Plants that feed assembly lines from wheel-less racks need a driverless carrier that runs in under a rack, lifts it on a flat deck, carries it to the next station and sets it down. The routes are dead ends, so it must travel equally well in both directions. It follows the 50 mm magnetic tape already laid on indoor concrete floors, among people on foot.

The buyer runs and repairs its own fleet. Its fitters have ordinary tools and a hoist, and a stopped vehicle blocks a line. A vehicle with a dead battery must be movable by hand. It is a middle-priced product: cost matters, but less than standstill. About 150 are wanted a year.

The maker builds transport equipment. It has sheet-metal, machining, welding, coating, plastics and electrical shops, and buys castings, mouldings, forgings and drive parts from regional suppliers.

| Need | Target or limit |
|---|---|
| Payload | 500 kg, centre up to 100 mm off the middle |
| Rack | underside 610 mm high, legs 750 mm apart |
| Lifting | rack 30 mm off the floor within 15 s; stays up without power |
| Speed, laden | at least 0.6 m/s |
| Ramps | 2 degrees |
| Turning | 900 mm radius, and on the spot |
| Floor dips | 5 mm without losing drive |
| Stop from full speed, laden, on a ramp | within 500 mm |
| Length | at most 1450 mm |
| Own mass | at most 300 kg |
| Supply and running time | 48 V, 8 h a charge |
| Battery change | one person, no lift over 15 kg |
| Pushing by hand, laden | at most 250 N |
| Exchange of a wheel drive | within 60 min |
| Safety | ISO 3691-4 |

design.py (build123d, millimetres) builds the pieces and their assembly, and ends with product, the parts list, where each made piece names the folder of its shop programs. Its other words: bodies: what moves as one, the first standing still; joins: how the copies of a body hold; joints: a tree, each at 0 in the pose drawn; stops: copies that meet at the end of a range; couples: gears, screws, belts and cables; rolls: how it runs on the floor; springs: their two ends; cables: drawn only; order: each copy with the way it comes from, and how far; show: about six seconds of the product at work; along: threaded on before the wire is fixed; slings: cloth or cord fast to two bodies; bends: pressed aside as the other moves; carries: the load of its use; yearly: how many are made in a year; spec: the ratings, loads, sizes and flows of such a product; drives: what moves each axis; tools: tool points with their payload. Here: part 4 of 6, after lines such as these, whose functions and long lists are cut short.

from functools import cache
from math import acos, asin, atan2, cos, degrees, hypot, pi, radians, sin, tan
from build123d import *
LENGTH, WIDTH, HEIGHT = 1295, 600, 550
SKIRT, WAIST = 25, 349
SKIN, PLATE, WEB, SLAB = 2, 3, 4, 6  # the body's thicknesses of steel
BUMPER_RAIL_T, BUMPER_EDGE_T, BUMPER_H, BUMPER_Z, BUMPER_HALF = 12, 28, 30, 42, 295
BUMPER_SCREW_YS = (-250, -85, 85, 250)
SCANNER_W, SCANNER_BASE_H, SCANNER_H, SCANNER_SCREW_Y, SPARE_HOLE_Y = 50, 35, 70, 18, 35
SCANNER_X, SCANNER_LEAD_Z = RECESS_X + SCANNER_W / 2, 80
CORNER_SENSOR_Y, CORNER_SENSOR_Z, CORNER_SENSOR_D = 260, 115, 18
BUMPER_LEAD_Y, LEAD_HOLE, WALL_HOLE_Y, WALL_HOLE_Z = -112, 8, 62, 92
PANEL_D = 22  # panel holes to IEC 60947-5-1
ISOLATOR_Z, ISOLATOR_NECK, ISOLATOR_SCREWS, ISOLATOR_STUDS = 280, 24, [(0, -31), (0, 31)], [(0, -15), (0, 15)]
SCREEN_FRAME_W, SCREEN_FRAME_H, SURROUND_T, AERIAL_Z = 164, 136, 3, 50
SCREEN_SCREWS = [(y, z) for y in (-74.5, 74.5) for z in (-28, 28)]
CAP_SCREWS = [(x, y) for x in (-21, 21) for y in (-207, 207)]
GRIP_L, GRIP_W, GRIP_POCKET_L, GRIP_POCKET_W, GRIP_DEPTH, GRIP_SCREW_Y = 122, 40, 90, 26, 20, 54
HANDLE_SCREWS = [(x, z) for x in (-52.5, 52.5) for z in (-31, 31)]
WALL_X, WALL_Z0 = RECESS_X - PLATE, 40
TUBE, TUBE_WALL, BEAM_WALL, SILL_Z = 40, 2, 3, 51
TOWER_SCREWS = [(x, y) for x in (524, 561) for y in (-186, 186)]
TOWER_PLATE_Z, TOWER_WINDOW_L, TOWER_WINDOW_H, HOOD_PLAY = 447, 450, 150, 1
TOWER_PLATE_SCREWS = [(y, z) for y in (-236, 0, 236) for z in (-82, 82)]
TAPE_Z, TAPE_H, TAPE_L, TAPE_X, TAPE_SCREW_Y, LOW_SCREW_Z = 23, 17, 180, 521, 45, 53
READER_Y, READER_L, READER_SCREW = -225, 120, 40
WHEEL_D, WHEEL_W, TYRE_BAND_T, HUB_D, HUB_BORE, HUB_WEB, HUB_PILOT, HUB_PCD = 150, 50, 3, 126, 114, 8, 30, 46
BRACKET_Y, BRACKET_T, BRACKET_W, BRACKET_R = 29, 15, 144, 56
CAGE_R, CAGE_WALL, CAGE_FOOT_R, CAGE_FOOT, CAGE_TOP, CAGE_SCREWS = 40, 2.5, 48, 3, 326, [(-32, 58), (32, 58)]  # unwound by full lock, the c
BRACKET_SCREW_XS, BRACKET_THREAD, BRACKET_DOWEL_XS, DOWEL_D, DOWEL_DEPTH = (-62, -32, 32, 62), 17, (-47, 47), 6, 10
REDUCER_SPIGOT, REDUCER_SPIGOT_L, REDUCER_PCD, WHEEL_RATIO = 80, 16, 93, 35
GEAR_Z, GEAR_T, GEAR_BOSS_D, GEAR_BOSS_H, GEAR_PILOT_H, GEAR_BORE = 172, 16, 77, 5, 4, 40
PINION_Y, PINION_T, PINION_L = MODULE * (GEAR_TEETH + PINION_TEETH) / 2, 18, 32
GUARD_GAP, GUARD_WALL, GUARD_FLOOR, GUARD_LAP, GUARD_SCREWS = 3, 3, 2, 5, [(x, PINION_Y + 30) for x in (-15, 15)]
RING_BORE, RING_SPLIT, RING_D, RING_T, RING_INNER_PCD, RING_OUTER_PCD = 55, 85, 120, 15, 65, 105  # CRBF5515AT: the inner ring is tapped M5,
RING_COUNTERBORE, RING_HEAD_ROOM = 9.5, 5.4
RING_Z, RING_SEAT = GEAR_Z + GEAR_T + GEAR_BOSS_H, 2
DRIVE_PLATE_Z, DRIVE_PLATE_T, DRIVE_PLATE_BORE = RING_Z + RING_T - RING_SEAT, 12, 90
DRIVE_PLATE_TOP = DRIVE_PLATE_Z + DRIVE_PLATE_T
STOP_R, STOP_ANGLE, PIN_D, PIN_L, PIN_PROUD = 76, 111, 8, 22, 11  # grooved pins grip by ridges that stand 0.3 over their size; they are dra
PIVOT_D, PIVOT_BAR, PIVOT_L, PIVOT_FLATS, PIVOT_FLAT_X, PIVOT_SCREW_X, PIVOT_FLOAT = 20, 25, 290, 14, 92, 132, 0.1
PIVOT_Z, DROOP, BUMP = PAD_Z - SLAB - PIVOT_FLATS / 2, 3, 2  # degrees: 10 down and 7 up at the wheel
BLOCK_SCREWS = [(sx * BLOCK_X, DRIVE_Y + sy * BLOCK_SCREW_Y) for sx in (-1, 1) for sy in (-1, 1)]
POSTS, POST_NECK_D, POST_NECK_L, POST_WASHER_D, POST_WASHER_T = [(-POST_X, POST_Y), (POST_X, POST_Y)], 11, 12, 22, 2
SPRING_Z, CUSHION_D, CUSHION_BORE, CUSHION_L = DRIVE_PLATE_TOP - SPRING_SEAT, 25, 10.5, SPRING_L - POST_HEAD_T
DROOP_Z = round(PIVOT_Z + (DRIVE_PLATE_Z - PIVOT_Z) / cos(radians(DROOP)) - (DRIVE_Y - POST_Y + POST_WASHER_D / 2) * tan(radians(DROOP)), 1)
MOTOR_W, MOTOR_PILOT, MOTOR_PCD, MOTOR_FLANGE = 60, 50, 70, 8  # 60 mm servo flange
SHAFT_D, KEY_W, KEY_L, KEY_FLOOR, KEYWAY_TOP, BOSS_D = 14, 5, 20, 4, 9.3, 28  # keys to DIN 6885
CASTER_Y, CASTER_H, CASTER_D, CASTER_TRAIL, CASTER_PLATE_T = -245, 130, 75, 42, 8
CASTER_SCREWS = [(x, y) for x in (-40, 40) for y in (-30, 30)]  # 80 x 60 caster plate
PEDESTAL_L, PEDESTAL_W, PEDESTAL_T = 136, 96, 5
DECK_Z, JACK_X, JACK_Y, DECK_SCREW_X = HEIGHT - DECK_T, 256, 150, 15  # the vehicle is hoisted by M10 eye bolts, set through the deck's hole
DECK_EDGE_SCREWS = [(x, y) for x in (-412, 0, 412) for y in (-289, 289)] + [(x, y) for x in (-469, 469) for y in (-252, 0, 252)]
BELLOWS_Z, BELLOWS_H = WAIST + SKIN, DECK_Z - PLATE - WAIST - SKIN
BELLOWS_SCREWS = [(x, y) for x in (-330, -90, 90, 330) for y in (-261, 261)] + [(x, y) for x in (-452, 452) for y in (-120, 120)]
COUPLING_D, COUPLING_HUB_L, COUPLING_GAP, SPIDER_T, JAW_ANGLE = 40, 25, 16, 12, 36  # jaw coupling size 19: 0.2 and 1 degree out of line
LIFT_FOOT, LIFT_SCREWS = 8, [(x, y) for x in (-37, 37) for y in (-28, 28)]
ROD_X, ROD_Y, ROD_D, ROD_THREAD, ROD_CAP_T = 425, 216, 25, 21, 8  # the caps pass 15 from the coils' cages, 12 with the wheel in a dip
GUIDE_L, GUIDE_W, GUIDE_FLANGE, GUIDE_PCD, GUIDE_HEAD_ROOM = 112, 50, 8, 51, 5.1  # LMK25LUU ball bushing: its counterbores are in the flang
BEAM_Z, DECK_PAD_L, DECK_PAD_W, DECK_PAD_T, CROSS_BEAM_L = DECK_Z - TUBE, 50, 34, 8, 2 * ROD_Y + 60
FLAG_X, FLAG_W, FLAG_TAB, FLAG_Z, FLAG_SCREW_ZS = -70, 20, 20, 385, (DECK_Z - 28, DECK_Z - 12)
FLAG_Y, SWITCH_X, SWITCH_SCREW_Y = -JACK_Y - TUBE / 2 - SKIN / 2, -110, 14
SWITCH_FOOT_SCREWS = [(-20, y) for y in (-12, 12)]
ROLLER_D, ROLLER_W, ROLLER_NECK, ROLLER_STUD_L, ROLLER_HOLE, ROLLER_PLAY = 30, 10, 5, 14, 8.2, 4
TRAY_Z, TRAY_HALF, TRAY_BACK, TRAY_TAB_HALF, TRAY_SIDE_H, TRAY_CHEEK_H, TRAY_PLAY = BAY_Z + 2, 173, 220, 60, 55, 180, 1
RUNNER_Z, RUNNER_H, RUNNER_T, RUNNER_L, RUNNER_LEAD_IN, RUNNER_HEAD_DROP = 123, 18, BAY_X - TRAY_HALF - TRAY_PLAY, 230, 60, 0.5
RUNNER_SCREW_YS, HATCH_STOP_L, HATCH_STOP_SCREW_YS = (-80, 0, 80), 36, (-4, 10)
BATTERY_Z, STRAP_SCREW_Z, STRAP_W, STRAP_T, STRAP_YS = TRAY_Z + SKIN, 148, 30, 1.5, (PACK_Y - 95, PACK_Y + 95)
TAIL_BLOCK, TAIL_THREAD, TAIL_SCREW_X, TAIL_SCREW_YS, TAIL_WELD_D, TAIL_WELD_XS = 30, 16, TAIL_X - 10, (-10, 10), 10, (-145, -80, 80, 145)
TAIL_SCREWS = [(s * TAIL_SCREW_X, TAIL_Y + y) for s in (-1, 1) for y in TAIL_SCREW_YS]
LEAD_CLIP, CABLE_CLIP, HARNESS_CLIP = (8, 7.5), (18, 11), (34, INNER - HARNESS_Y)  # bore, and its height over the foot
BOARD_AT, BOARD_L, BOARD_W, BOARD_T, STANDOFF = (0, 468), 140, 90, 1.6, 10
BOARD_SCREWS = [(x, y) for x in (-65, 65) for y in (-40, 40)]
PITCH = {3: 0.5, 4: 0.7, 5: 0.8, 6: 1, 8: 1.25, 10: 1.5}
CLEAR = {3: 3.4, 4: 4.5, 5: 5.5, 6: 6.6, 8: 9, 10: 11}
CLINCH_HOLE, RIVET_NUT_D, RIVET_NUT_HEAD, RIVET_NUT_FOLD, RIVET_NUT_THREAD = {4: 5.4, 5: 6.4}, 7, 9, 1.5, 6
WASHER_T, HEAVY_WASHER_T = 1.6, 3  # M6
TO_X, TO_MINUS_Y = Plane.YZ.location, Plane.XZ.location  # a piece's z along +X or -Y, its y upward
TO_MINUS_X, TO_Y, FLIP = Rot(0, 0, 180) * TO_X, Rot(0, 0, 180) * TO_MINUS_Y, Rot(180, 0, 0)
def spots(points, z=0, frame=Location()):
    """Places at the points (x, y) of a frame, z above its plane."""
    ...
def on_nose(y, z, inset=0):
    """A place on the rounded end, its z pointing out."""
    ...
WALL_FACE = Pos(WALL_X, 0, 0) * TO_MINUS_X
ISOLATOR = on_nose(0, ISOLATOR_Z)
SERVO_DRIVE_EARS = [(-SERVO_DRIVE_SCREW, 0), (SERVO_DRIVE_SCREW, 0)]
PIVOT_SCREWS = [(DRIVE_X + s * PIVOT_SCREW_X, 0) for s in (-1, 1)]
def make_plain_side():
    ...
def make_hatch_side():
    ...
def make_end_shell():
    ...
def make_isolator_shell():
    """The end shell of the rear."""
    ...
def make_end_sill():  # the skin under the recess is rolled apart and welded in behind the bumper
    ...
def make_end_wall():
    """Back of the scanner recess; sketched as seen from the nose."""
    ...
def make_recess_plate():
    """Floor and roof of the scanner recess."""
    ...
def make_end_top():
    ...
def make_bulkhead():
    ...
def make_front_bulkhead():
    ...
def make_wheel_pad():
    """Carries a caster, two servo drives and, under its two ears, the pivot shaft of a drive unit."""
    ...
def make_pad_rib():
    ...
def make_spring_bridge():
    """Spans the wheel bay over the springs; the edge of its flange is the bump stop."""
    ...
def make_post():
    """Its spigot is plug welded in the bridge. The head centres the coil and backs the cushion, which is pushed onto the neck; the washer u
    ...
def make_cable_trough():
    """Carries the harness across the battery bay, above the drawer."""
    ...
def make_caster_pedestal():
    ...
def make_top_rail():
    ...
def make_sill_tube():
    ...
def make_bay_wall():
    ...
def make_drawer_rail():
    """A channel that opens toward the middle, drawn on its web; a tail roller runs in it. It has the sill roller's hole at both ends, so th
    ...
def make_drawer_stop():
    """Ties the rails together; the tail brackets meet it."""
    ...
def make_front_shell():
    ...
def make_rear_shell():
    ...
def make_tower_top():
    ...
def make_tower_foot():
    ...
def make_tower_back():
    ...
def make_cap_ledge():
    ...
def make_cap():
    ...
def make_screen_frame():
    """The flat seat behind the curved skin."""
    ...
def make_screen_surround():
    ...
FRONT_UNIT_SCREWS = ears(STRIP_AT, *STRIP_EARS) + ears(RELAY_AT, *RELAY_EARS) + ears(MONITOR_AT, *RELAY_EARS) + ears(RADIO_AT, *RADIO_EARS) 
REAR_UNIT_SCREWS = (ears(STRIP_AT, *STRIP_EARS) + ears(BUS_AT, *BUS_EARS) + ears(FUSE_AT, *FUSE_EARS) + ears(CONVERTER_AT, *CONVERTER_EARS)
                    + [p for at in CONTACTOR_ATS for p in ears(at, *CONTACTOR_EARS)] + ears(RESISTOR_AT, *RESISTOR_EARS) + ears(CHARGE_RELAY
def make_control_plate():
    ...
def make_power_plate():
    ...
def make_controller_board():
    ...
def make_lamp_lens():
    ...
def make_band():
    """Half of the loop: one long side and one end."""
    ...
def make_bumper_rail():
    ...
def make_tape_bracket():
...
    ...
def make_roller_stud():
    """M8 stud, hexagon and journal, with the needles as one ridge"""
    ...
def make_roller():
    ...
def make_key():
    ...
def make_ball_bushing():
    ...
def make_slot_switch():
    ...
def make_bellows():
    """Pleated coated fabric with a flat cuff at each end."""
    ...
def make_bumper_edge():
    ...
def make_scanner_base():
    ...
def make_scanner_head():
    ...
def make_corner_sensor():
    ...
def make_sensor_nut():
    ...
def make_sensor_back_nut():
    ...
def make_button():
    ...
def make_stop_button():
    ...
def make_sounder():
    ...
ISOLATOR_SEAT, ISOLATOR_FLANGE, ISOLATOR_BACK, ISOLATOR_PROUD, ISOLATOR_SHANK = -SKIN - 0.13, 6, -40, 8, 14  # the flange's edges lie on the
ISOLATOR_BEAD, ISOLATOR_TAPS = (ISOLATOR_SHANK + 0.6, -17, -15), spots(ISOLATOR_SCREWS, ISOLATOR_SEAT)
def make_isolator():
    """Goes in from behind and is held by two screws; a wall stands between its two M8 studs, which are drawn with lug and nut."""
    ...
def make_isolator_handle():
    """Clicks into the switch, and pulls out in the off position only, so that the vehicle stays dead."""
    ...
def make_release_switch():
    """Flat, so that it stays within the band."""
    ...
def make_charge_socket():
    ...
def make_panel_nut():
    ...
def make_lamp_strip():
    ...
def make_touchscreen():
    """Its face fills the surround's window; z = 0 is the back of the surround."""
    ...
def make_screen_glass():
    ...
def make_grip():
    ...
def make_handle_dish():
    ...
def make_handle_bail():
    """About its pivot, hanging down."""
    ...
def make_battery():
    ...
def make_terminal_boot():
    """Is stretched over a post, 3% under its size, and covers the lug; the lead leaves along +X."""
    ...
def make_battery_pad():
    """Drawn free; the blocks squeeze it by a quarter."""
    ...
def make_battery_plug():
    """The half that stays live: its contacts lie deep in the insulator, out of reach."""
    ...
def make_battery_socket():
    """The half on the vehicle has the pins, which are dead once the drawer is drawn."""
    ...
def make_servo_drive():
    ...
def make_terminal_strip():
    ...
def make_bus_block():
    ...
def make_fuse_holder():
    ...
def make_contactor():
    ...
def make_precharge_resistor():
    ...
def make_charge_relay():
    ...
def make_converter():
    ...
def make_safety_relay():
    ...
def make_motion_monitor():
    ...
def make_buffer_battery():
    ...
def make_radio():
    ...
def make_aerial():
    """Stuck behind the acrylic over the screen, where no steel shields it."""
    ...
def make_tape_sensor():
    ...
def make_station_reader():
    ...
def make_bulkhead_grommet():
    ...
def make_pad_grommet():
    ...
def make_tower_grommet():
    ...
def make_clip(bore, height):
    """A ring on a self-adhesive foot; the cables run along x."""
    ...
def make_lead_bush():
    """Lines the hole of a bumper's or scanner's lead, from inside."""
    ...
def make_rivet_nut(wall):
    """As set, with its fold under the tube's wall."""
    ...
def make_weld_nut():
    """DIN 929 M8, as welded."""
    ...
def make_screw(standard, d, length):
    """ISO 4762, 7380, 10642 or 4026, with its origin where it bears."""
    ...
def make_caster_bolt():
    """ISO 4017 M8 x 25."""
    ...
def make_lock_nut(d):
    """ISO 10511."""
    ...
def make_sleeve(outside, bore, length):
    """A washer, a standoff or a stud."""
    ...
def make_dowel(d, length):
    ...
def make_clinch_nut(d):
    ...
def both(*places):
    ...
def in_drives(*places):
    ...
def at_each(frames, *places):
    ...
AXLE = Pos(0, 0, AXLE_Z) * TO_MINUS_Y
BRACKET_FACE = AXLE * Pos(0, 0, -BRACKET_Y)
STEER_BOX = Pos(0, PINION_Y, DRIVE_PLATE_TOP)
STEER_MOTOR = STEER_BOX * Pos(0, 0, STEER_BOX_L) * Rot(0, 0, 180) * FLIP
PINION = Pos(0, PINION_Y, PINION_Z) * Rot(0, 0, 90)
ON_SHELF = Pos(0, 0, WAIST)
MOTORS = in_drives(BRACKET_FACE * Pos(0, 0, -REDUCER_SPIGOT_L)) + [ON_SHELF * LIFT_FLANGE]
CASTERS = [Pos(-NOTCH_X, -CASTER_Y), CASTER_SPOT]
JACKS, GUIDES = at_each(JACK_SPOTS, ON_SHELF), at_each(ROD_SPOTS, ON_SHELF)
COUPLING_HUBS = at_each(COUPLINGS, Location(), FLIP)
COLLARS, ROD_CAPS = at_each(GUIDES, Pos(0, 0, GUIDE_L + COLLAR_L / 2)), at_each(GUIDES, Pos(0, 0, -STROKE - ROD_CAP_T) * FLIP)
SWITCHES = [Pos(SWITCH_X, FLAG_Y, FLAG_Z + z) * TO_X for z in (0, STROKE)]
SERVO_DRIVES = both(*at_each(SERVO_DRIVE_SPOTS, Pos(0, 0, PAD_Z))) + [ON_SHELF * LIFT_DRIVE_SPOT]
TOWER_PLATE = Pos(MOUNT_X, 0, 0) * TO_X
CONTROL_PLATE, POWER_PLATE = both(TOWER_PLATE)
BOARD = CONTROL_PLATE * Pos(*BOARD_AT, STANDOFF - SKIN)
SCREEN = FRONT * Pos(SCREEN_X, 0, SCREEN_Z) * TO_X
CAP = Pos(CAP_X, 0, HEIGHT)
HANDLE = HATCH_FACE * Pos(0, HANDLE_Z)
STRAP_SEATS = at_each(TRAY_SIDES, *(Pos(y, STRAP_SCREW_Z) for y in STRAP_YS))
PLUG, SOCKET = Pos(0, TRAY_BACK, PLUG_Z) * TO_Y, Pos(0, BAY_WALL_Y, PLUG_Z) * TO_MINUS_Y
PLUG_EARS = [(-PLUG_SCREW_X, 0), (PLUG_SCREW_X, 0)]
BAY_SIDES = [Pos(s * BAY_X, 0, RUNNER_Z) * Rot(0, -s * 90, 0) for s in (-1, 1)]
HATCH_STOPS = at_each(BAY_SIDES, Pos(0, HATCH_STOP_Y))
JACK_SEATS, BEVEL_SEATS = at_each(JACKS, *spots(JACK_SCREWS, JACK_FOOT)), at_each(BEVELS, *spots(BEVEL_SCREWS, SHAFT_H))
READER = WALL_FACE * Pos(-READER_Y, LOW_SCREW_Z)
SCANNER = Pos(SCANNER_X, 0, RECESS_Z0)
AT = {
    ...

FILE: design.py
    "Strap nut": at_each(STRAP_SEATS, Pos(0, 0, -SKIN) * FLIP),
    "Plug stud": spots(PLUG_EARS, -SKIN, PLUG),
    "Plug nut": spots(PLUG_EARS, 4, PLUG),
    "Fuse stud": spots(MAIN_FUSE_SCREWS, TRAY_Z),
    "Fuse nut": spots(MAIN_FUSE_SCREWS, BATTERY_Z + EAR),
    "Handle nut": at_each(spots(HANDLE_SCREWS, -PLATE, HANDLE), FLIP),
    "Socket nut": at_each(spots(PLUG_EARS, -PLATE, SOCKET), FLIP),
    "Deck nut": spots(DECK_SCREWS, DECK_Z),

    "Tower nut": both(*at_each(spots(TOWER_SCREWS, WAIST - PLATE), FLIP)),
    "Control nut": at_each(spots(FRONT_UNIT_SCREWS, -SKIN, CONTROL_PLATE), FLIP),
    "Power nut": at_each(spots(REAR_UNIT_SCREWS, -SKIN, POWER_PLATE), FLIP),
    "Caster bolt": at_each(CASTERS, *at_each(spots(CASTER_SCREWS, CASTER_H - CASTER_PLATE_T), FLIP)),
    "Caster nut": at_each(CASTERS, *spots(CASTER_SCREWS, CASTER_H + PEDESTAL_T)),
    "Jack washer": JACK_SEATS,
    "Bevel box washer": BEVEL_SEATS,
    "Lead bush": both(on_nose(BUMPER_LEAD_Y, BUMPER_Z, SKIN), Pos(WALL_X, 0, SCANNER_LEAD_Z) * TO_X),
    "Bumper nut": both(*(on_nose(y, BUMPER_Z, SKIN) * FLIP for y in BUMPER_SCREW_YS)),
    "Post washer": in_drives(*at_each(spots(POSTS, DROOP_Z), FLIP)),
}

# Each kind of screw: standard, size, length and places. Those without a lock nut are set with medium thread locker.
SCREWS = {
    "Tower screw": ("ISO4762", 5, 10, both(*spots(TOWER_SCREWS, WAIST + PLATE))),
    "Cap screw": ("ISO10642", 4, 8, both(*spots(CAP_SCREWS, 0, CAP))),
    "Grip screw": ("ISO10642", 3, 6, both(*spots([(0, -GRIP_SCREW_Y), (0, GRIP_SCREW_Y)], PLATE, CAP))),
    "Screen screw": ("ISO7380", 4, 10, at_each(spots(SCREEN_SCREWS, -SURROUND_T - EAR, SCREEN), FLIP)),
    "Plate screw": ("ISO4762", 3, 5, both(*spots(TOWER_PLATE_SCREWS, 0, TOWER_PLATE * Pos(0, TOWER_PLATE_Z)))),
    "Control screw": ("ISO4762", 4, 8, spots(FRONT_UNIT_SCREWS, EAR, CONTROL_PLATE)),
    "Power screw": ("ISO4762", 4, 8, spots(REAR_UNIT_SCREWS, EAR, POWER_PLATE)),
    "Board screw": ("ISO7380", 3, 6, spots(BOARD_SCREWS, BOARD_T, BOARD)),
    "Isolator screw": ("ISO7380", 5, 8, spots(ISOLATOR_SCREWS, 0, ISOLATOR)),
    "Bumper screw": ("ISO10642", 5, 16, both(*(on_nose(y, BUMPER_Z, -BUMPER_RAIL_T) for y in BUMPER_SCREW_YS))),
    "Scanner screw": ("ISO4762", 3, 8, both(*(SCANNER * Pos(0, s * SCANNER_SCREW_Y, -PLATE) * FLIP for s in (-1, 1)))),
    "Tape screw": ("ISO7380", 4, 8, both(*(Pos(TAPE_X, s * (TAPE_SCREW_Y + 22), TAPE_Z + TAPE_H + SKIN) for s in (-1, 1)))),
    "Tape bracket screw": ("ISO7380", 3, 6, both(*(WALL_FACE * Pos(s * TAPE_SCREW_Y, LOW_SCREW_Z, SKIN) for s in (-1, 1)))),
    "Reader screw": ("ISO4762", 3, 20, spots([(-READER_SCREW, 0), (READER_SCREW, 0)], 17, READER)),
    "Drive screw": ("ISO4762", 4, 10, at_each(SERVO_DRIVES, *spots(SERVO_DRIVE_EARS, EAR))),
    "Post screw": ("ISO4762", 6, 16, in_drives(*at_each(spots(POSTS, DROOP_Z - POST_WASHER_T), FLIP))),
    "Pivot screw": ("ISO4762", 8, 30, both(*at_each(spots(PIVOT_SCREWS, PIVOT_Z - PIVOT_FLATS / 2), FLIP))),
    "Block screw": ("ISO4762", 8, 25, in_drives(*spots(BLOCK_SCREWS, DRIVE_PLATE_TOP))),
    "Outer ring screw": ("ISO4762", 5, 16, in_drives(*at_each(spots(OUTER_RING_SCREWS, RING_Z + RING_HEAD_ROOM), FLIP))),
    "Inner ring screw": ("ISO4762", 5, 35, in_drives(*at_each(spots(INNER_RING_SCREWS, GEAR_Z), FLIP))),
    "Guard screw": ("ISO7380", 4, 10, in_drives(*at_each(spots(GUARD_SCREWS, DRIVE_PLATE_Z - GUARD_WALL), FLIP))),
    "Cage screw": ("ISO7380", 4, 10, in_drives(*spots(CAGE_SCREWS, DRIVE_PLATE_TOP + CAGE_FOOT))),
    "Gearbox screw": ("ISO4762", 5, 16, in_drives(*spots(MOTOR_SCREWS, MOTOR_FLANGE, STEER_BOX))),
    "Steering motor screw": ("ISO4762", 4, 12, in_drives(*at_each(spots(SMALL_SCREWS, -5, STEER_MOTOR), FLIP))),
    "Pinion screw": ("ISO4026", 5, 5, in_drives(PINION * Pos(BOSS_D / 2, 0, (PINION_T + PINION_L) / 2) * TO_X)),
    "Bracket screw": ("ISO10642", 8, 30, in_drives(*(Pos(x, BRACKET_MIDDLE, GEAR_Z + GEAR_T) for x in BRACKET_SCREW_XS))),
    "Reducer screw": ("ISO4762", 5, 25, in_drives(*at_each(spots(REDUCER_SCREWS, -BRACKET_T, BRACKET_FACE), FLIP))),
    "Motor screw": ("ISO4762", 5, 16, at_each(MOTORS, *at_each(spots(MOTOR_SCREWS, -MOTOR_FLANGE), FLIP))),
    "Hub screw": ("ISO10642", 6, 16, in_drives(*spots(HUB_SCREWS, WHEEL_W / 2, AXLE))),
    "Shelf screw": ("ISO10642", 6, 16, at_each(SHELF_SINKS, ON_SHELF)),
    "Jack screw": ("ISO4762", 6, 22, at_each(JACK_SEATS, Pos(0, 0, HEAVY_WASHER_T))),
    "Bevel box screw": ("ISO4762", 6, 90, at_each(BEVEL_SEATS, Pos(0, 0, WASHER_T))),
    "Lift reducer screw": ("ISO4762", 6, 16, spots(LIFT_SCREWS, WAIST + LIFT_FOOT)),
    "Coupling screw": ("ISO4026", 5, 10, at_each(COUPLING_HUBS, COUPLING_SCREW * Pos(0, 0, KEY_FLOOR + KEY_W + 10 - COUPLING_D / 2))),
    "Bushing screw": ("ISO4762", 5, 16, at_each(GUIDES, *spots(GUIDE_SCREWS, GUIDE_FLANGE))),
    "Rod cap screw": ("ISO10642", 10, 25, ROD_CAPS),
    "Collar screw": ("ISO4026", 5, 5, at_each(COLLARS, Pos(ROD_D / 2 + 5, 0, 0) * TO_X)),
    "Frame screw": ("ISO4762", 10, 25, at_each(JACK_SPOTS + ROD_SPOTS, Pos(0, 0, BEAM_Z))),
    "Deck screw": ("ISO10642", 5, 16, spots(DECK_SCREWS, HEIGHT)),
    "Deck edge screw": ("ISO10642", 3, 8, spots(DECK_EDGE_SCREWS, HEIGHT)),
    "Bellows screw": ("ISO7380", 4, 8, spots(BELLOWS_SCREWS, BELLOWS_Z)),
    "Flag screw": ("ISO7380", 3, 6, [Pos(FLAG_X, FLAG_Y - SKIN / 2, z) * TO_MINUS_Y for z in FLAG_SCREW_ZS]),
    "Switch bracket screw": ("ISO7380", 4, 8, spots(SWITCH_FOOT_SCREWS, WAIST + PLATE, Pos(SWITCH_X, FLAG_Y))),
    "Switch screw": ("ISO7380", 3, 6, at_each(SWITCHES, Pos(-SWITCH_SCREW_Y, 0, EAR), Pos(SWITCH_SCREW_Y, 0, EAR))),
    "Handle screw": ("ISO7380", 4, 12, spots(HANDLE_SCREWS, 1.5, HANDLE)),
    "Strap screw": ("ISO7380", 5, 6, at_each(STRAP_SEATS, Pos(0, 0, STRAP_T))),
    "Socket screw": ("ISO4762", 4, 10, spots(PLUG_EARS, 4, SOCKET)),
    "Runner screw": ("ISO10642", 5, 12, at_each(BAY_SIDES, *(Pos(0, y, RUNNER_T - RUNNER_HEAD_DROP) for y in RUNNER_SCREW_YS))
                     + at_each(HATCH_STOPS, *(Pos(0, y, RUNNER_T - RUNNER_HEAD_DROP) for y in HATCH_STOP_SCREW_YS))),
    "Tail screw": ("ISO4762", 6, 40, at_each(spots(TAIL_SCREWS, TRAY_Z - TAIL_BLOCK), FLIP)),
}
AT.update({name: row[3] for name, row in SCREWS.items()})


def placed(name, piece):
    return [place * piece for place in AT[name]]


def screws(name):
    return placed(name, make_screw(*SCREWS[name][:3]))


if __name__ == "__main__":
    assembly = Compound(children=[
        *placed("Plain side", make_plain_side()),  # Plain side
        *placed("Hatch side", make_hatch_side()),  # Hatch side
        *placed("End shell", make_end_shell()),  # End shell
        *placed("Isolator shell", make_isolator_shell()),  # Isolator shell
        *placed("End sill", make_end_sill()),  # End sill
        *placed("End wall", make_end_wall()),  # End wall
        *placed("Recess plate", make_recess_plate()),  # Recess plate
        *placed("End top", make_end_top()),  # End top
        *placed("Front bulkhead", make_front_bulkhead()),  # Front bulkhead
        *placed("Bulkhead", make_bulkhead()),  # Bulkhead
        *placed("Wheel pad", make_wheel_pad()),  # Wheel pad
        *placed("Pad rib", make_pad_rib()),  # Pad rib
        *placed("Pivot nut", make_weld_nut()),  # Pivot nut
        *placed("Spring bridge", make_spring_bridge()),  # Spring bridge
        *placed("Cable trough", make_cable_trough()),  # Cable trough
        *placed("Caster pedestal", make_caster_pedestal()),  # Caster pedestal
        *placed("Top rail", make_top_rail()),  # Top rail
        *placed("Sill tube", make_sill_tube()),  # Sill tube
        *placed("Bay wall", make_bay_wall()),  # Bay wall
        *placed("Drawer rail", make_drawer_rail()),  # Drawer rail
        *placed("Drawer stop", make_drawer_stop()),  # Drawer stop
        *placed("Front shell", make_front_shell()),  # Front shell
        *placed("Rear shell", make_rear_shell()),  # Rear shell
        *placed("Tower top", make_tower_top()),  # Tower top
        *placed("Tower foot", make_tower_foot()),  # Tower foot
        *placed("Tower back", make_tower_back()),  # Tower back
        *placed("Cap ledge", make_cap_ledge()),  # Cap ledge
        *placed("Cap", make_cap()),  # Cap
        *placed("Grip", make_grip()),  # Grip
        *placed("Screen frame", make_screen_frame()),  # Screen frame
        *placed("Screen surround", make_screen_surround()),  # Screen surround
        *placed("Touchscreen", make_touchscreen()),  # Touchscreen
        *placed("Screen glass", make_screen_glass()),  # Screen glass
        *placed("Aerial", make_aerial()),  # Aerial
        *placed("Lamp lens", make_lamp_lens()),  # Lamp lens
        *placed("Lamp strip", make_lamp_strip()),  # Lamp strip
        *placed("Button", make_button()),  # Button
        *placed("Isolator", make_isolator()),  # Isolator
        *placed("Isolator handle", make_isolator_handle()),  # Isolator handle
        *placed("Stud boot", make_terminal_boot()),  # Stud boot
        *placed("Stop button", make_stop_button()),  # Stop button
        *placed("Sounder", make_sounder()),  # Sounder
        *placed("Charge socket", make_charge_socket()),  # Charge socket
        *placed("Release switch", make_release_switch()),  # Release switch
        *placed("Panel nut", make_panel_nut()),  # Panel nut
        *placed("Band", make_band()),  # Band
        *placed("Bumper rail", make_bumper_rail()),  # Bumper rail
        *placed("Bumper edge", make_bumper_edge()),  # Bumper edge
        *placed("Scanner base", make_scanner_base()),  # Scanner base
        *placed("Scanner head", make_scanner_head()),  # Scanner head
        *placed("Corner sensor", make_corner_sensor()),  # Corner sensor
        *placed("Sensor nut", make_sensor_nut()),  # Sensor nut
        *placed("Sensor back nut", make_sensor_back_nut()),  # Sensor back nut
        *placed("Tape bracket", make_tape_bracket()),  # Tape bracket
        *placed("Tape sensor", make_tape_sensor()),  # Tape sensor
        *placed("Station reader", make_station_reader()),  # Station reader
        *placed("Control plate", make_control_plate()),  # Control plate
        *placed("Power plate", make_power_plate()),  # Power plate
        *placed("Controller board", make_controller_board()),  # Controller board
        *placed("Terminal strip", make_terminal_strip()),  # Terminal strip
        *placed("Safety relay", make_safety_relay()),  # Safety relay
        *placed("Motion monitor", make_motion_monitor()),  # Motion monitor
        *placed("Radio", make_radio()),  # Radio
        *placed("Buffer battery", make_buffer_battery()),  # Buffer battery
        *placed("Bus block", make_bus_block()),  # Bus block
        *placed("Charge fuse", make_fuse_holder()),  # Charge fuse
        *placed("Contactor", make_contactor()),  # Contactor
        *placed("Precharge resistor", make_precharge_resistor()),  # Precharge resistor
        *placed("Charge relay", make_charge_relay()),  # Charge relay
        *placed("Converter", make_converter()),  # Converter
        *placed("Servo drive", make_servo_drive()),  # Servo drive
        *placed("Bulkhead grommet", make_bulkhead_grommet()),  # Bulkhead grommet
        *placed("Pad grommet", make_pad_grommet()),  # Pad grommet
        *placed("Tower grommet", make_tower_grommet()),  # Tower grommet
        *placed("Harness clip", make_clip(*HARNESS_CLIP)),  # Harness clip
        *placed("Cable clip", make_clip(*CABLE_CLIP)),  # Cable clip
        *placed("Lead clip", make_clip(*LEAD_CLIP)),  # Lead clip
        *placed("Post", make_post()),  # Post
        *placed("Spring", make_spring()),  # Spring
        *placed("Cushion", make_sleeve(CUSHION_D, CUSHION_BORE, CUSHION_L)),  # Cushion
        *placed("Pivot shaft", make_pivot_shaft()),  # Pivot shaft
        *placed("Pivot block", make_pivot_block()),  # Pivot block
        *placed("Pivot bush", make_pivot_bush()),  # Pivot bush
        *placed("Drive plate", make_drive_plate()),  # Drive plate
        *placed("Outer ring", make_outer_ring()),  # Outer ring
        *placed("Inner ring", make_inner_ring()),  # Inner ring
        *placed("Steering gear", make_steering_gear()),  # Steering gear
        *placed("Steering pinion", make_steering_pinion()),  # Steering pinion
        *placed("Pinion guard", make_pinion_guard()),  # Pinion guard
        *placed("Steering gearbox", make_steering_gearbox()),  # Steering gearbox
        *placed("Steering carrier", make_steering_carrier()),  # Steering carrier
        *placed("Steering sun", make_steering_sun()),  # Steering sun
        *placed("Steering stator", make_steering_stator()),  # Steering stator
        *placed("Steering encoder", make_steering_encoder()),  # Steering encoder
        *placed("Steering rotor", make_steering_rotor()),  # Steering rotor
        *placed("Limit switch", make_limit_switch()),  # Limit switch
        *placed("Stop pin", make_dowel(PIN_D, PIN_L)),  # Stop pin
        *placed("Gear pin", make_dowel(PIN_D, PIN_L)),  # Gear pin
        *placed("Wheel bracket", make_wheel_bracket()),  # Wheel bracket
        *placed("Lead guide", make_lead_guide()),  # Lead guide
        *placed("Coil cage", make_coil_cage()),  # Coil cage
        *placed("Bracket dowel", make_dowel(DOWEL_D, 2 * DOWEL_DEPTH)),  # Bracket dowel
        *placed("Wheel reducer", make_wheel_reducer()),  # Wheel reducer
        *placed("Wheel sun", make_wheel_sun()),  # Wheel sun
        *placed("Wheel carrier", make_wheel_carrier()),  # Wheel carrier
        *placed("Wheel hub", make_wheel_hub()),  # Wheel hub
        *placed("Tyre", make_tyre()),  # Tyre
        *placed("Tyre band", make_tyre_band()),  # Tyre band
        *placed("Servo stator", make_servo_stator()),  # Servo stator
        *placed("Servo brake", make_servo_brake()),  # Servo brake
        *placed("Servo encoder", make_servo_encoder()),  # Servo encoder
        *placed("Servo rotor", make_servo_rotor()),  # Servo rotor
        *placed("Caster plate", make_caster_plate()),  # Caster plate
        *placed("Caster fork", make_caster_fork()),  # Caster fork
        *placed("Caster arm", make_caster_arm()),  # Caster arm
        *placed("Caster pad", make_caster_pad()),  # Caster pad
        *placed("Caster wheel", make_caster_wheel()),  # Caster wheel
        *placed("Shelf", make_shelf()),  # Shelf
        *placed("Jack housing", make_jack_housing()),  # Jack housing
        *placed("Jack worm", make_jack_worm()),  # Jack worm
        *placed("Jack wheel", make_jack_wheel()),  # Jack wheel
        *placed("Jack spindle", make_jack_spindle()),  # Jack spindle
        *placed("Bevel box", make_bevel_box()),  # Bevel box
        *placed("Bevel input", make_bevel_input()),  # Bevel input
        *placed("Bevel output", make_bevel_output()),  # Bevel output
        *placed("Coupling hub", make_coupling_hub()),  # Coupling hub
        *placed("Coupling spider", make_coupling_spider()),  # Coupling spider
        *placed("Line shaft", make_line_shaft()),  # Line shaft
        *placed("Key", make_key()),  # Key
        *placed("Lift reducer", make_lift_reducer()),  # Lift reducer
        *placed("Lift worm", make_lift_worm()),  # Lift worm
        *placed("Lift wheel", make_lift_wheel()),  # Lift wheel
        *placed("Ball bushing", make_ball_bushing()),  # Ball bushing
        *placed("Guide rod", make_guide_rod()),  # Guide rod
        *placed("Stop collar", make_stop_collar()),  # Stop collar
        *placed("Rod cap", make_rod_cap()),  # Rod cap
        *placed("Deck beam", make_deck_beam()),  # Deck beam
        *placed("Cross beam", make_cross_beam()),  # Cross beam
        *placed("Deck pad", make_deck_pad()),  # Deck pad
        *placed("Deck", make_deck()),  # Deck
        *placed("Upper flange", make_upper_flange()),  # Upper flange
        *placed("Bellows", make_bellows()),  # Bellows
        *placed("Lower flange", make_lower_flange()),  # Lower flange
        *placed("Flag", make_flag()),  # Flag
        *placed("Switch bracket", make_switch_bracket()),  # Switch bracket
        *placed("Slot switch", make_slot_switch()),  # Slot switch
        *placed("Hatch", make_hatch()),  # Hatch
        *placed("Hatch leg", make_hatch_leg()),  # Hatch leg
        *placed("Handle dish", make_handle_dish()),  # Handle dish
        *placed("Handle bail", make_handle_bail()),  # Handle bail
        *placed("Tray", make_tray()),  # Tray
        *placed("Tray stop", make_tray_stop()),  # Tray stop
        *placed("Tail bar", make_tail_bar()),  # Tail bar
        *placed("Tail bracket", make_tail_bracket()),  # Tail bracket
        *placed("Roller stud", make_roller_stud()),  # Roller stud
        *placed("Roller", make_roller()),  # Roller
        *placed("Roller nut", make_lock_nut(8)),  # Roller nut
        *placed("Main fuse", make_fuse_holder()),  # Main fuse
        *placed("Battery", make_battery()),  # Battery
        *placed("Battery pad", make_battery_pad()),  # Battery pad
        *placed("Terminal boot", make_terminal_boot()),  # Terminal boot
        *placed("Battery strap", make_battery_strap()),  # Battery strap
        *placed("Battery plug", make_battery_plug()),  # Battery plug
        *placed("Battery socket", make_battery_socket()),  # Battery socket
        *placed("Runner", make_runner()),  # Runner
        *placed("Hatch stop", make_hatch_stop()),  # Hatch stop
        *placed("Latch spindle", make_latch_spindle()),  # Latch spindle
        *placed("Latch washer", make_sleeve(12, 6.4, 0.5)),  # Latch washer
        *placed("Latch cam", make_latch_cam()),  # Latch cam
        *placed("Latch nut", make_lock_nut(5)),  # Latch nut
        *placed("Standoff", make_sleeve(4.2, 3, STANDOFF)),  # Standoff
        *placed("Strap nut", make_clinch_nut(5)),  # Strap nut
        *placed("Plug stud", make_sleeve(4, 0, 12)),  # Plug stud
        *placed("Plug nut", make_lock_nut(4)),  # Plug nut
        *placed("Fuse stud", make_sleeve(4, 0, 12)),  # Fuse stud
        *placed("Fuse nut", make_lock_nut(4)),  # Fuse nut
        *placed("Handle nut", make_lock_nut(4)),  # Handle nut
        *placed("Socket nut", make_clinch_nut(4)),  # Socket nut
        *placed("Deck nut", make_rivet_nut(BEAM_WALL)),  # Deck nut
        *placed("Tower nut", make_clinch_nut(5)),  # Tower nut
        *placed("Control nut", make_clinch_nut(4)),  # Control nut
        *placed("Power nut", make_clinch_nut(4)),  # Power nut
        *placed("Caster bolt", make_caster_bolt()),  # Caster bolt
        *placed("Caster nut", make_lock_nut(8)),  # Caster nut
        *placed("Jack washer", make_sleeve(17, 6.4, HEAVY_WASHER_T)),  # Jack washer
        *placed("Bevel box washer", make_sleeve(12, 6.4, WASHER_T)),  # Bevel box washer
        *placed("Lead bush", make_lead_bush()),  # Lead bush
        *placed("Bumper nut", make_clinch_nut(5)),  # Bumper nut
        *placed("Post washer", make_sleeve(POST_WASHER_D, CLEAR[6], POST_WASHER_T)),  # Post washer
        *screws("Tower screw"),  # Tower screw
        *screws("Cap screw"),  # Cap screw
        *screws("Grip screw"),  # Grip screw
        *screws("Screen screw"),  # Screen screw
        *screws("Plate screw"),  # Plate screw
        *screws("Control screw"),  # Control screw
        *screws("Power screw"),  # Power screw
        *screws("Board screw"),  # Board screw
        *screws("Isolator screw"),  # Isolator screw
        *screws("Bumper screw"),  # Bumper screw
        *screws("Scanner screw"),  # Scanner screw
        *screws("Tape screw"),  # Tape screw
        *screws("Tape bracket screw"),  # Tape bracket screw
        *screws("Reader screw"),  # Reader screw
        *screws("Drive screw"),  # Drive screw
        *screws("Post screw"),  # Post screw
        *screws("Pivot screw"),  # Pivot screw
        *screws("Block screw"),  # Block screw
        *screws("Outer ring screw"),  # Outer ring screw
        *screws("Inner ring screw"),  # Inner ring screw
        *screws("Guard screw"),  # Guard screw
        *screws("Cage screw"),  # Cage screw
        *screws("Gearbox screw"),  # Gearbox screw
        *screws("Steering motor screw"),  # Steering motor screw
        *screws("Pinion screw"),  # Pinion screw
        *screws("Bracket screw"),  # Bracket screw
        *screws("Reducer screw"),  # Reducer screw
        *screws("Motor screw"),  # Motor screw
        *screws("Hub screw"),  # Hub screw
        *screws("Shelf screw"),  # Shelf screw
        *screws("Jack screw"),  # Jack screw
        *screws("Bevel box screw"),  # Bevel box screw
        *screws("Lift reducer screw"),  # Lift reducer screw
        *screws("Coupling screw"),  # Coupling screw
        *screws("Bushing screw"),  # Bushing screw
        *screws("Rod cap screw"),  # Rod cap screw
        *screws("Collar screw"),  # Collar screw
        *screws("Frame screw"),  # Frame screw
        *screws("Deck screw"),  # Deck screw
        *screws("Deck edge screw"),  # Deck edge screw
        *screws("Bellows screw"),  # Bellows screw
        *screws("Flag screw"),  # Flag screw
        *screws("Switch bracket screw"),  # Switch bracket screw
        *screws("Switch screw"),  # Switch screw
        *screws("Handle screw"),  # Handle screw
        *screws("Strap screw"),  # Strap screw
        *screws("Socket screw"),  # Socket screw
        *screws("Runner screw"),  # Runner screw
        *screws("Tail screw"),  # Tail screw
    ])


# ======== The product


def xyz(place, point=(0, 0, 0)):
    return [round(v, 3) + 0.0 for v in (place * Pos(*point)).position]

def way(place, along=(0, 0, 1)):
    return [round(b - a, 5) + 0.0 for a, b in zip(place.position, (place * Pos(*along)).position)]


def named(piece, *numbers):
    return [f"{piece}-{n}" for n in numbers or range(1, len(AT[piece]) + 1)]


def every(*pieces):
    return [copy for piece in pieces for copy in named(piece)]


def share(k, *pieces, of=2):
    """The k-th share of the copies of each piece: of two, 0 is the front end's."""
    return [copy for piece in pieces for size in [len(AT[piece]) // of] for copy in named(piece)[k * size:(k + 1) * size]]


def place_of(copy):
    piece, _, number = copy.rpartition("-")
    return AT[piece][int(number) - 1]


def tapped(places, d, depth, pitch=None, male=False):
    return [{"male": male, "d": d, "pitch": pitch or PITCH[d], "from": xyz(p), "to": xyz(p, (0, 0, -depth))} for p in places]


YELLOW, BLACK, ZINC, STEEL = "#f0ee1e paint", "#3a3a3c paint", "zinc steel", "steel"
MILD, SHEET, FREE = "mild steel S235", "steel DC01", "free-cutting steel 11SMnPb30"
MADE = {
    **dict.fromkeys(["Plain side", "Hatch side", "End wall", "Recess plate", "End top", "Front bulkhead", "Bulkhead", "Wheel pad", "Pad rib", "Caster pedestal", "Top rail", "Spring bridge", "Sill tube",
                     "Bay wall", "Drawer rail", "Drawer stop", "Tower top", "Tower foot", "Tower back", "Cap ledge", "Cap", "Screen frame", "Hatch", "Hatch leg", "Tray stop", "Tail bar", "Post"], (MILD, YELLOW)),
    **dict.fromkeys(["End shell", "Isolator shell", "End sill", "Front shell", "Rear shell", "Control plate", "Power plate", "Tray", "Cable trough"], (SHEET, YELLOW)),
    **dict.fromkeys(["Deck", "Deck beam", "Cross beam", "Deck pad"], (MILD, BLACK)),
    **dict.fromkeys(["Drive plate", "Pivot block", "Wheel bracket", "Shelf", "Upper flange", "Switch bracket", "Tail bracket", "Latch cam"], (MILD, ZINC)),
    **dict.fromkeys(["Lower flange", "Flag"], (SHEET, ZINC)),
    "Battery strap": (SHEET, BLACK),
    **dict.fromkeys(["Steering gear", "Steering pinion", "Line shaft", "Pivot shaft"], ("steel C45", "blackened steel")),
    **dict.fromkeys(["Stop collar", "Rod cap"], (FREE, ZINC)),
    "Wheel hub": (MILD, "#8a8c90 paint"),
    "Spring": ("spring steel", "blackened steel"),
    "Guide rod": ("hardened shaft steel", "chrome"),  # the bar is bought ground and chromed, with a soft core
    "Screen surround": ("acrylic", "black plastic"),
    "Lamp lens": ("acrylic", "#f01414 plastic"),
    "Band": ("ABS", "#f01e1e plastic"),
    "Bumper rail": ("aluminium 6061-T4", "aluminium"),
    "Tape bracket": ("aluminium 5052-H32", "aluminium"),
    **dict.fromkeys(["Runner", "Hatch stop"], ("acetal (POM)", "white plastic")),
    "Latch spindle": (FREE, "blackened steel"),
    **dict.fromkeys(["Pinion guard", "Lead guide"], ("PA12", "black plastic")),
    "Coil cage": ("PETG", "black plastic"),
    "Controller board": ("FR4", "green plastic"),
}

SERVO = "servo motor 48 V 400 W 3000 rpm 1.27 N m, 60 flange, with spring-applied 1.3 N m brake and sin/cos safety encoder"
SMALL_SERVO = "servo motor 48 V 100 W 3000 rpm 0.32 N m, 40 flange, with multi-turn absolute safety encoder"
WHEEL_REDUCER = "planetary wheel reducer 35:1, sealed, with output bearings for 4 kN"
STEER_REDUCER = "planetary gearbox 40:1, 18 N m, keyed 14 shaft"
SLEWING_RING = "crossed roller slewing bearing CRBF5515AT 55 x 120 x 15, sealed"
TYRE = "press-on tyre 150 x 50, polyurethane 92 Shore A on a steel band"
CASTER = "sprung twin-wheel swivel caster 75 mm, polyurethane, 350 kg, plate 105 x 85"
COUPLING = "jaw coupling size 19, 10 N m, keyed 14 bores, spider 92 Shore A"
ROLLER = "stud track roller 30 x 10 on a sealed needle bearing, M8, 3 kN"
JACK = "worm gearbox screw jack 10 kN 4:1 with lead screw Tr20x4, keyed against turning"
BEVEL = "bevel gearbox 1:1, three keyed 14 shafts"
LIFT_REDUCER = "worm reducer 5:1, size 30, hollow 14 output"
SCANNER_UNIT = "laser scanner 24 V 4 W, 270 degrees, 4 m, with four field sets chosen by two input pairs, a warning output and two safety outputs"
ISOLATOR_UNIT = "battery isolator switch 48 V 100 A, two M8 studs, flange with two M5 on 62, removable handle"
SCREEN_UNIT = "touchscreen 4.3 inch 24 V 3 W"
HANDLE_UNIT = "recessed folding handle 118 x 74, stainless"
RIVET_NUT = "countersunk rivet nut M5 for a 7 hole, knurled"
BARREL = tapped([Location()], PANEL_D, 20, 1, True)
DARK, GREY, ALLOY = "black plastic", "grey plastic", "aluminium"
BOUGHT = {  # name, finish, material, grams, threads
    "Servo stator": (SERVO, "black paint", STEEL, 850),
    "Servo brake": (SERVO, "dark grey paint", STEEL, 380),
    "Servo encoder": (SERVO, DARK, "ABS", 70),
    "Servo rotor": (SERVO, STEEL, STEEL, 350),
    "Wheel reducer": (WHEEL_REDUCER, "grey paint", STEEL, 1250, tapped(spots(REDUCER_SCREWS, 10), 5, 10) + tapped(spots(MOTOR_SCREWS, REDUCER_SPIGOT_L, FLIP), 5, 12)),
    "Wheel sun": (WHEEL_REDUCER, STEEL, STEEL, 80),
    "Wheel carrier": (WHEEL_REDUCER, STEEL, STEEL, 480, tapped(spots(HUB_SCREWS, HUB_SEAT), 6, 12)),
    "Tyre": (TYRE, "#85878c rubber", "TPU", 240),
    "Tyre band": (TYRE, STEEL, STEEL, 480),
    "Inner ring": (SLEWING_RING, STEEL, STEEL, 380, tapped(spots(INNER_RING_HOLES, RING_T), 5, RING_T)),
    "Outer ring": (SLEWING_RING, STEEL, STEEL, 580),
    "Pivot bush": ("flanged dry sliding bush 20 x 23 x 16.5, steel backed, PTFE lined", STEEL, STEEL, 16),
    "Cushion": ("elastomer spring ISO 10069, 25 x 10.5 x 40, cast polyurethane 80 Shore A", "#2f8f4e rubber", "rubber PUR", 19),
    "Pivot nut": ("hexagon weld nut DIN 929 M8", YELLOW, MILD, 5, tapped([Pos(0, 0, 6.5)], 8, 6.5)),
    "Steering gearbox": (STEER_REDUCER, ALLOY, ALLOY, 420, tapped(STEER_BOX_TAPS, 4, 10)),
    "Steering carrier": (STEER_REDUCER, STEEL, STEEL, 250),
    "Steering sun": (STEER_REDUCER, STEEL, STEEL, 40),
    "Steering stator": (SMALL_SERVO, "black paint", STEEL, 320),
    "Steering encoder": (SMALL_SERVO, DARK, "ABS", 40),
    "Steering rotor": (SMALL_SERVO, STEEL, STEEL, 100),
    "Limit switch": ("inductive proximity switch M8 x 1, 24 V, 2 mm, with lock nut", "nickel", "brass", 15, tapped([Pos(0, 0, 17.5)], 8, 17.5, 1, True)),
    "Caster plate": (CASTER, ZINC, STEEL, 760),
    "Caster fork": (CASTER, ZINC, STEEL, 560),
    "Caster arm": (CASTER, ZINC, STEEL, 310),
    "Caster pad": (CASTER, "#f0963c plastic", "TPU", 22),
    "Caster wheel": (CASTER, "#f0963c plastic", "TPU", 520),
    "Jack housing": (JACK, "#2f5f9e paint", ALLOY, 1000),
    "Jack worm": (JACK, STEEL, STEEL, 230),
    "Jack wheel": (JACK, "bronze", "bronze", 370),
    "Jack spindle": (JACK, STEEL, STEEL, 620, tapped([Pos(0, 0, JACK_TOP)], 10, 21)),
    "Bevel box": (BEVEL, ALLOY, ALLOY, 800),
    "Bevel input": (BEVEL, STEEL, STEEL, 100),
    "Bevel output": (BEVEL, STEEL, STEEL, 200),
    "Lift reducer": (LIFT_REDUCER, "#2f5f9e paint", ALLOY, 800, tapped(spots(MOTOR_SCREWS, 0, LIFT_FLANGE * FLIP), 5, 12)),
    "Lift worm": (LIFT_REDUCER, STEEL, STEEL, 170),
    "Lift wheel": (LIFT_REDUCER, "bronze", "bronze", 290),
    "Coupling hub": (COUPLING, ALLOY, ALLOY, 85, tapped([COUPLING_SCREW], 5, COUPLING_D / 2 - KEYWAY_TOP)),
    "Coupling spider": (COUPLING, "orange plastic", "TPU", 7),
    "Roller stud": (ROLLER, ZINC, STEEL, 22, tapped([Location()], 8, ROLLER_STUD_L, male=True)),
    "Roller": (ROLLER, STEEL, STEEL, 40),
    "Key": ("parallel key DIN 6885 A 5 x 5 x 20", STEEL, STEEL, 4),
    "Ball bushing": ("flanged linear ball bearing LMK25LUU", STEEL, STEEL, 540),
    "Slot switch": ("slotted photoelectric switch 24 V, 5 mm slot", DARK, "PC", 8),
    "Bellows": ("pleated bellows 956 x 596, 20 folds, coated fabric, 190 to 320 high", "#464648 fabric", "fabric", 1700),
    "Bumper edge": ("safety contact edge 28 x 30, two-channel, 50 N, self-adhesive", "black rubber", "rubber EPDM", 330),
    "Scanner base": (SCANNER_UNIT, "#10bec0 plastic", ALLOY, 90, tapped(spots([(0, -SCANNER_SCREW_Y), (0, SCANNER_SCREW_Y)], 0, FLIP), 3, 7)),
    "Scanner head": (SCANNER_UNIT, DARK, "PC", 40),
    "Corner sensor": ("ultrasonic proximity sensor M18 x 1, 24 V, short body", "#77787c plastic", "PBT-GF30", 25, tapped([Pos(0, 0, 16)], CORNER_SENSOR_D, 29, 1, True)),
    "Sensor nut": ("lock nut M18 x 1, plastic", DARK, "PA6", 3, tapped([Pos(0, 0, 9)], CORNER_SENSOR_D, 9, 1)),
    "Sensor back nut": ("thin nut M18 x 1", "nickel", "brass", 6, tapped([Pos(0, 0, 4)], CORNER_SENSOR_D, 4, 1)),
    "Button": ("lit metal push button 22 mm, sprung, 24 V 3 A, 2 NO 2 NC", "stainless steel", "stainless steel 304", 30, BARREL),
    "Stop button": ("emergency stop button 22 mm, latching, 2 NC, 24 V 3 A", "red plastic", "PC", 45, BARREL),
    "Sounder": ("panel sounder 22 mm, 24 V 0.5 W", DARK, "ABS", 20, BARREL),
    "Isolator": (ISOLATOR_UNIT, DARK, "PA6-GF30", 170, tapped(ISOLATOR_TAPS, 5, ISOLATOR_FLANGE)),
    "Isolator handle": (ISOLATOR_UNIT, "red plastic", "PA6-GF30", 15),
    "Charge socket": ("charging socket 3 pole 60 V 15 A, 22 mm", "nickel", "zinc", 35, BARREL),
    "Release switch": ("flat key switch 22 mm, 3 positions, the left one with spring return, 24 V 3 A, 4 NO 2 NC", "nickel", "zinc", 55, BARREL),
    "Panel nut": ("panel nut M22 x 1", "nickel", "brass", 4, tapped([Pos(0, 0, 3)], PANEL_D, 3, 1)),
    "Lamp strip": ("LED strip lamp 24 V 1 W, red, self-adhesive", "white plastic", "PC", 5),
    "Touchscreen": (SCREEN_UNIT, "#e4e8f0 plastic", "ABS", 230),
    "Screen glass": (SCREEN_UNIT, "#1f76dd plastic", "glass", 14),
    "Grip": ("recessed oblong grip 122 x 40", "#2a2a2c plastic", "ABS", 22),
    "Handle dish": (HANDLE_UNIT, "stainless steel", "stainless steel 304", 150),
    "Handle bail": (HANDLE_UNIT, "stainless steel", "stainless steel 304", 60),
    "Battery": ("sealed lead-acid battery 12 V 38 Ah, 197 x 165 x 170", "dark grey plastic", "ABS", 11500),
    "Battery pad": ("self-adhesive foam pad 120 x 24 x 8", "black rubber", "foam", 3),
    **dict.fromkeys(["Terminal boot", "Stud boot"], ("insulating terminal boot for a 16 post", "black rubber", "rubber", 4)),
    "Battery plug": ("blind-mating battery plug 2 pole 60 V 75 A, touch-proof female contacts", "red plastic", "PC", 60),
    "Battery socket": ("blind-mating battery socket 2 pole 60 V 75 A, pins floating 2 mm", "red plastic", "PC", 60),
    "Servo drive": ("servo drive 48 V, 12 A, 36 A peak, CANopen, with quick stop, two-channel safe torque off, encoder loop-through, a separately fed brake output and a passive brake release input",
                    "blackened steel", ALLOY, 380),
    "Terminal strip": ("plug-in terminal strip 80 way, two tiers, 24 V 6 A", GREY, "PA6 V0", 160),
    "Bus block": ("distribution block 2 pole 100 A with five 15 A fuses", GREY, "PA6 V0", 140),
    "Main fuse": ("fuse holder with main fuse 58 V 60 A", DARK, "PA6 V0", 60),
    "Charge fuse": ("fuse holder with fuse 58 V 15 A", DARK, "PA6 V0", 60),
    "Contactor": ("DC contactor 48 V 80 A, coil 24 V 5 W, with mirror contact", DARK, "PA6 V0", 200),
    "Precharge resistor": ("aluminium-housed resistor 22 ohm 50 W", ALLOY, ALLOY, 35),
    "Charge relay": ("DC relay 60 V 20 A, coil 48 V 1 W, 1 NO 1 NC", DARK, "PA6 V0", 45),
    "Converter": ("DC-DC converter 48 V to 24 V 100 W, fused", ALLOY, ALLOY, 300),
    "Safety relay": ("configurable safety relay 24 V 5 W, 20 inputs, 16 outputs 2 A, timers, monitored reset, CANopen port", "yellow plastic", "PC", 340),
    "Motion monitor": ("safe motion monitor 24 V 4 W for the safety relay, four encoder inputs: speed, direction, ramp and position", "yellow plastic", "PC", 200),
    "Buffer battery": ("buffer battery 24 V 0.8 Ah, NiMH, with its own charger and 2 A fuse", "dark grey plastic", "ABS", 330),
    "Radio": ("Wi-Fi serial radio 24 V 2 W", "dark grey paint", ALLOY, 130),
    "Aerial": ("flat Wi-Fi aerial 46 x 12, self-adhesive, with its coaxial lead", DARK, "PC", 2),
    "Tape sensor": ("magnetic tape sensor 16 point 24 V 1 W, CAN", DARK, ALLOY, 160, tapped(spots([(0, s * (TAPE_SCREW_Y + 22)) for s in (-1, 1)]), 4, 9)),
    "Station reader": ("RFID station reader 24 V 1.5 W", "#0a3220 plastic", "ABS", 90),
    "Bulkhead grommet": ("rubber grommet for a 38 hole", "black rubber", "rubber", 3),
    "Lead bush": ("rubber cable bush for an 8 hole", "black rubber", "rubber", 1),
    "Post washer": ("large washer ISO 7094 6.6 x 22 x 2", ZINC, STEEL, 5),
    "Harness clip": ("self-adhesive harness clip for a 34 bundle", DARK, "PA6", 3),
    "Cable clip": ("self-adhesive cable clip for an 18 bundle", DARK, "PA6", 2),
    "Lead clip": ("self-adhesive cable clip for an 8 lead", DARK, "PA6", 1),
    "Deck nut": (RIVET_NUT, ZINC, STEEL, 2, tapped([Pos(0, 0, -BEAM_WALL - RIVET_NUT_FOLD)], 5, RIVET_NUT_THREAD)),
    "Jack washer": ("heavy washer DIN 7349 6.4 x 17 x 3", ZINC, STEEL, 5),
    **dict.fromkeys(["Stop pin", "Gear pin"], ("half-length grooved pin ISO 8741, 8 x 22", STEEL, STEEL, 9)),
    "Bracket dowel": ("half-length grooved pin ISO 8741, 6 x 20", STEEL, STEEL, 4),
    "Pad grommet": ("rubber edge grommet for a 104 x 22 slot", "black rubber", "rubber", 8),
    "Tower grommet": ("rubber edge grommet for a 340 x 22 slot", "black rubber", "rubber", 18),
}
STANDARD = {
    **dict.fromkeys(["Control nut", "Power nut", "Socket nut"], "CLINCH M4"), **dict.fromkeys(["Strap nut", "Bumper nut", "Tower nut"], "CLINCH M5"),
    **dict.fromkeys(["Plug nut", "Fuse nut", "Handle nut"], "ISO10511 M4"), "Latch nut": "ISO7040 M5", **dict.fromkeys(["Caster nut", "Roller nut"], "ISO7040 M8"), "Caster bolt": "ISO4017 M8x25",
    **dict.fromkeys(["Plug stud", "Fuse stud"], "STUD M4x12"), "Bevel box washer": "ISO7089 M6", "Latch washer": "DIN137 M6", "Standoff": "STANDOFF M3x10",
    **{name: f"{standard} M{d}x{length}" for name, (standard, d, length, _) in SCREWS.items()},
}
pieces = {name: {"folder": name.lower().replace(" ", "_"), "material": material, "finish": finish} for name, (material, finish) in MADE.items()}
pieces.update({name: dict(zip(("bought", "finish", "material", "grams", "threads"), row)) for name, row in BOUGHT.items()})
pieces.update({name: {"bought": size} for name, size in STANDARD.items()})
pieces["Deck nut"]["set"] = True
for name in ("Deck screw", "Deck edge screw"):
    pieces[name]["finish"] = "blackened steel"
pieces["Cap screw"]["finish"] = YELLOW

X, Y, Z, MINUS_X, MINUS_Y, MINUS_Z = [1, 0, 0], [0, 1, 0], [0, 0, 1], [-1, 0, 0], [0, -1, 0], [0, 0, -1]
bodies = {"chassis": ["Plain side-1"]}
joints, stops, couples, drives, springs, bends, joins = [], [], [], [], [], [], []


def joint(name, kind, on, place, copies, **more):
    """A body on its joint, which runs along the place's z."""
    bodies[name] = copies
    joints.append({"name": name, "type": kind, "on": on, "moves": name, "at": xyz(place), "axis": way(place), **more})


def geared(follows, drive, ratio, between):
    couples.append({"follows": follows, "drive": drive, "ratio": ratio, "between": between, "unit": True})


def join(how, first, *others):
    joins.extend([first, other, how] for other in others)


MOTOR_CLIPS, SHELF_CLIPS, STRAP_CLIPS = named("Cable clip", 1, 3), named("Cable clip", 6, 7), named("Lead clip", 5, 6, 7, 8)
TOP_CLIPS, WALL_CLIPS = [named("Cable clip", 2), named("Cable clip", 4, 5)], [named("Lead clip", 1, 2), named("Lead clip", 3, 4)]
PAD_CLIPS, SIDE_CLIP = named("Cable clip", 8, 9), "Lead clip-9"
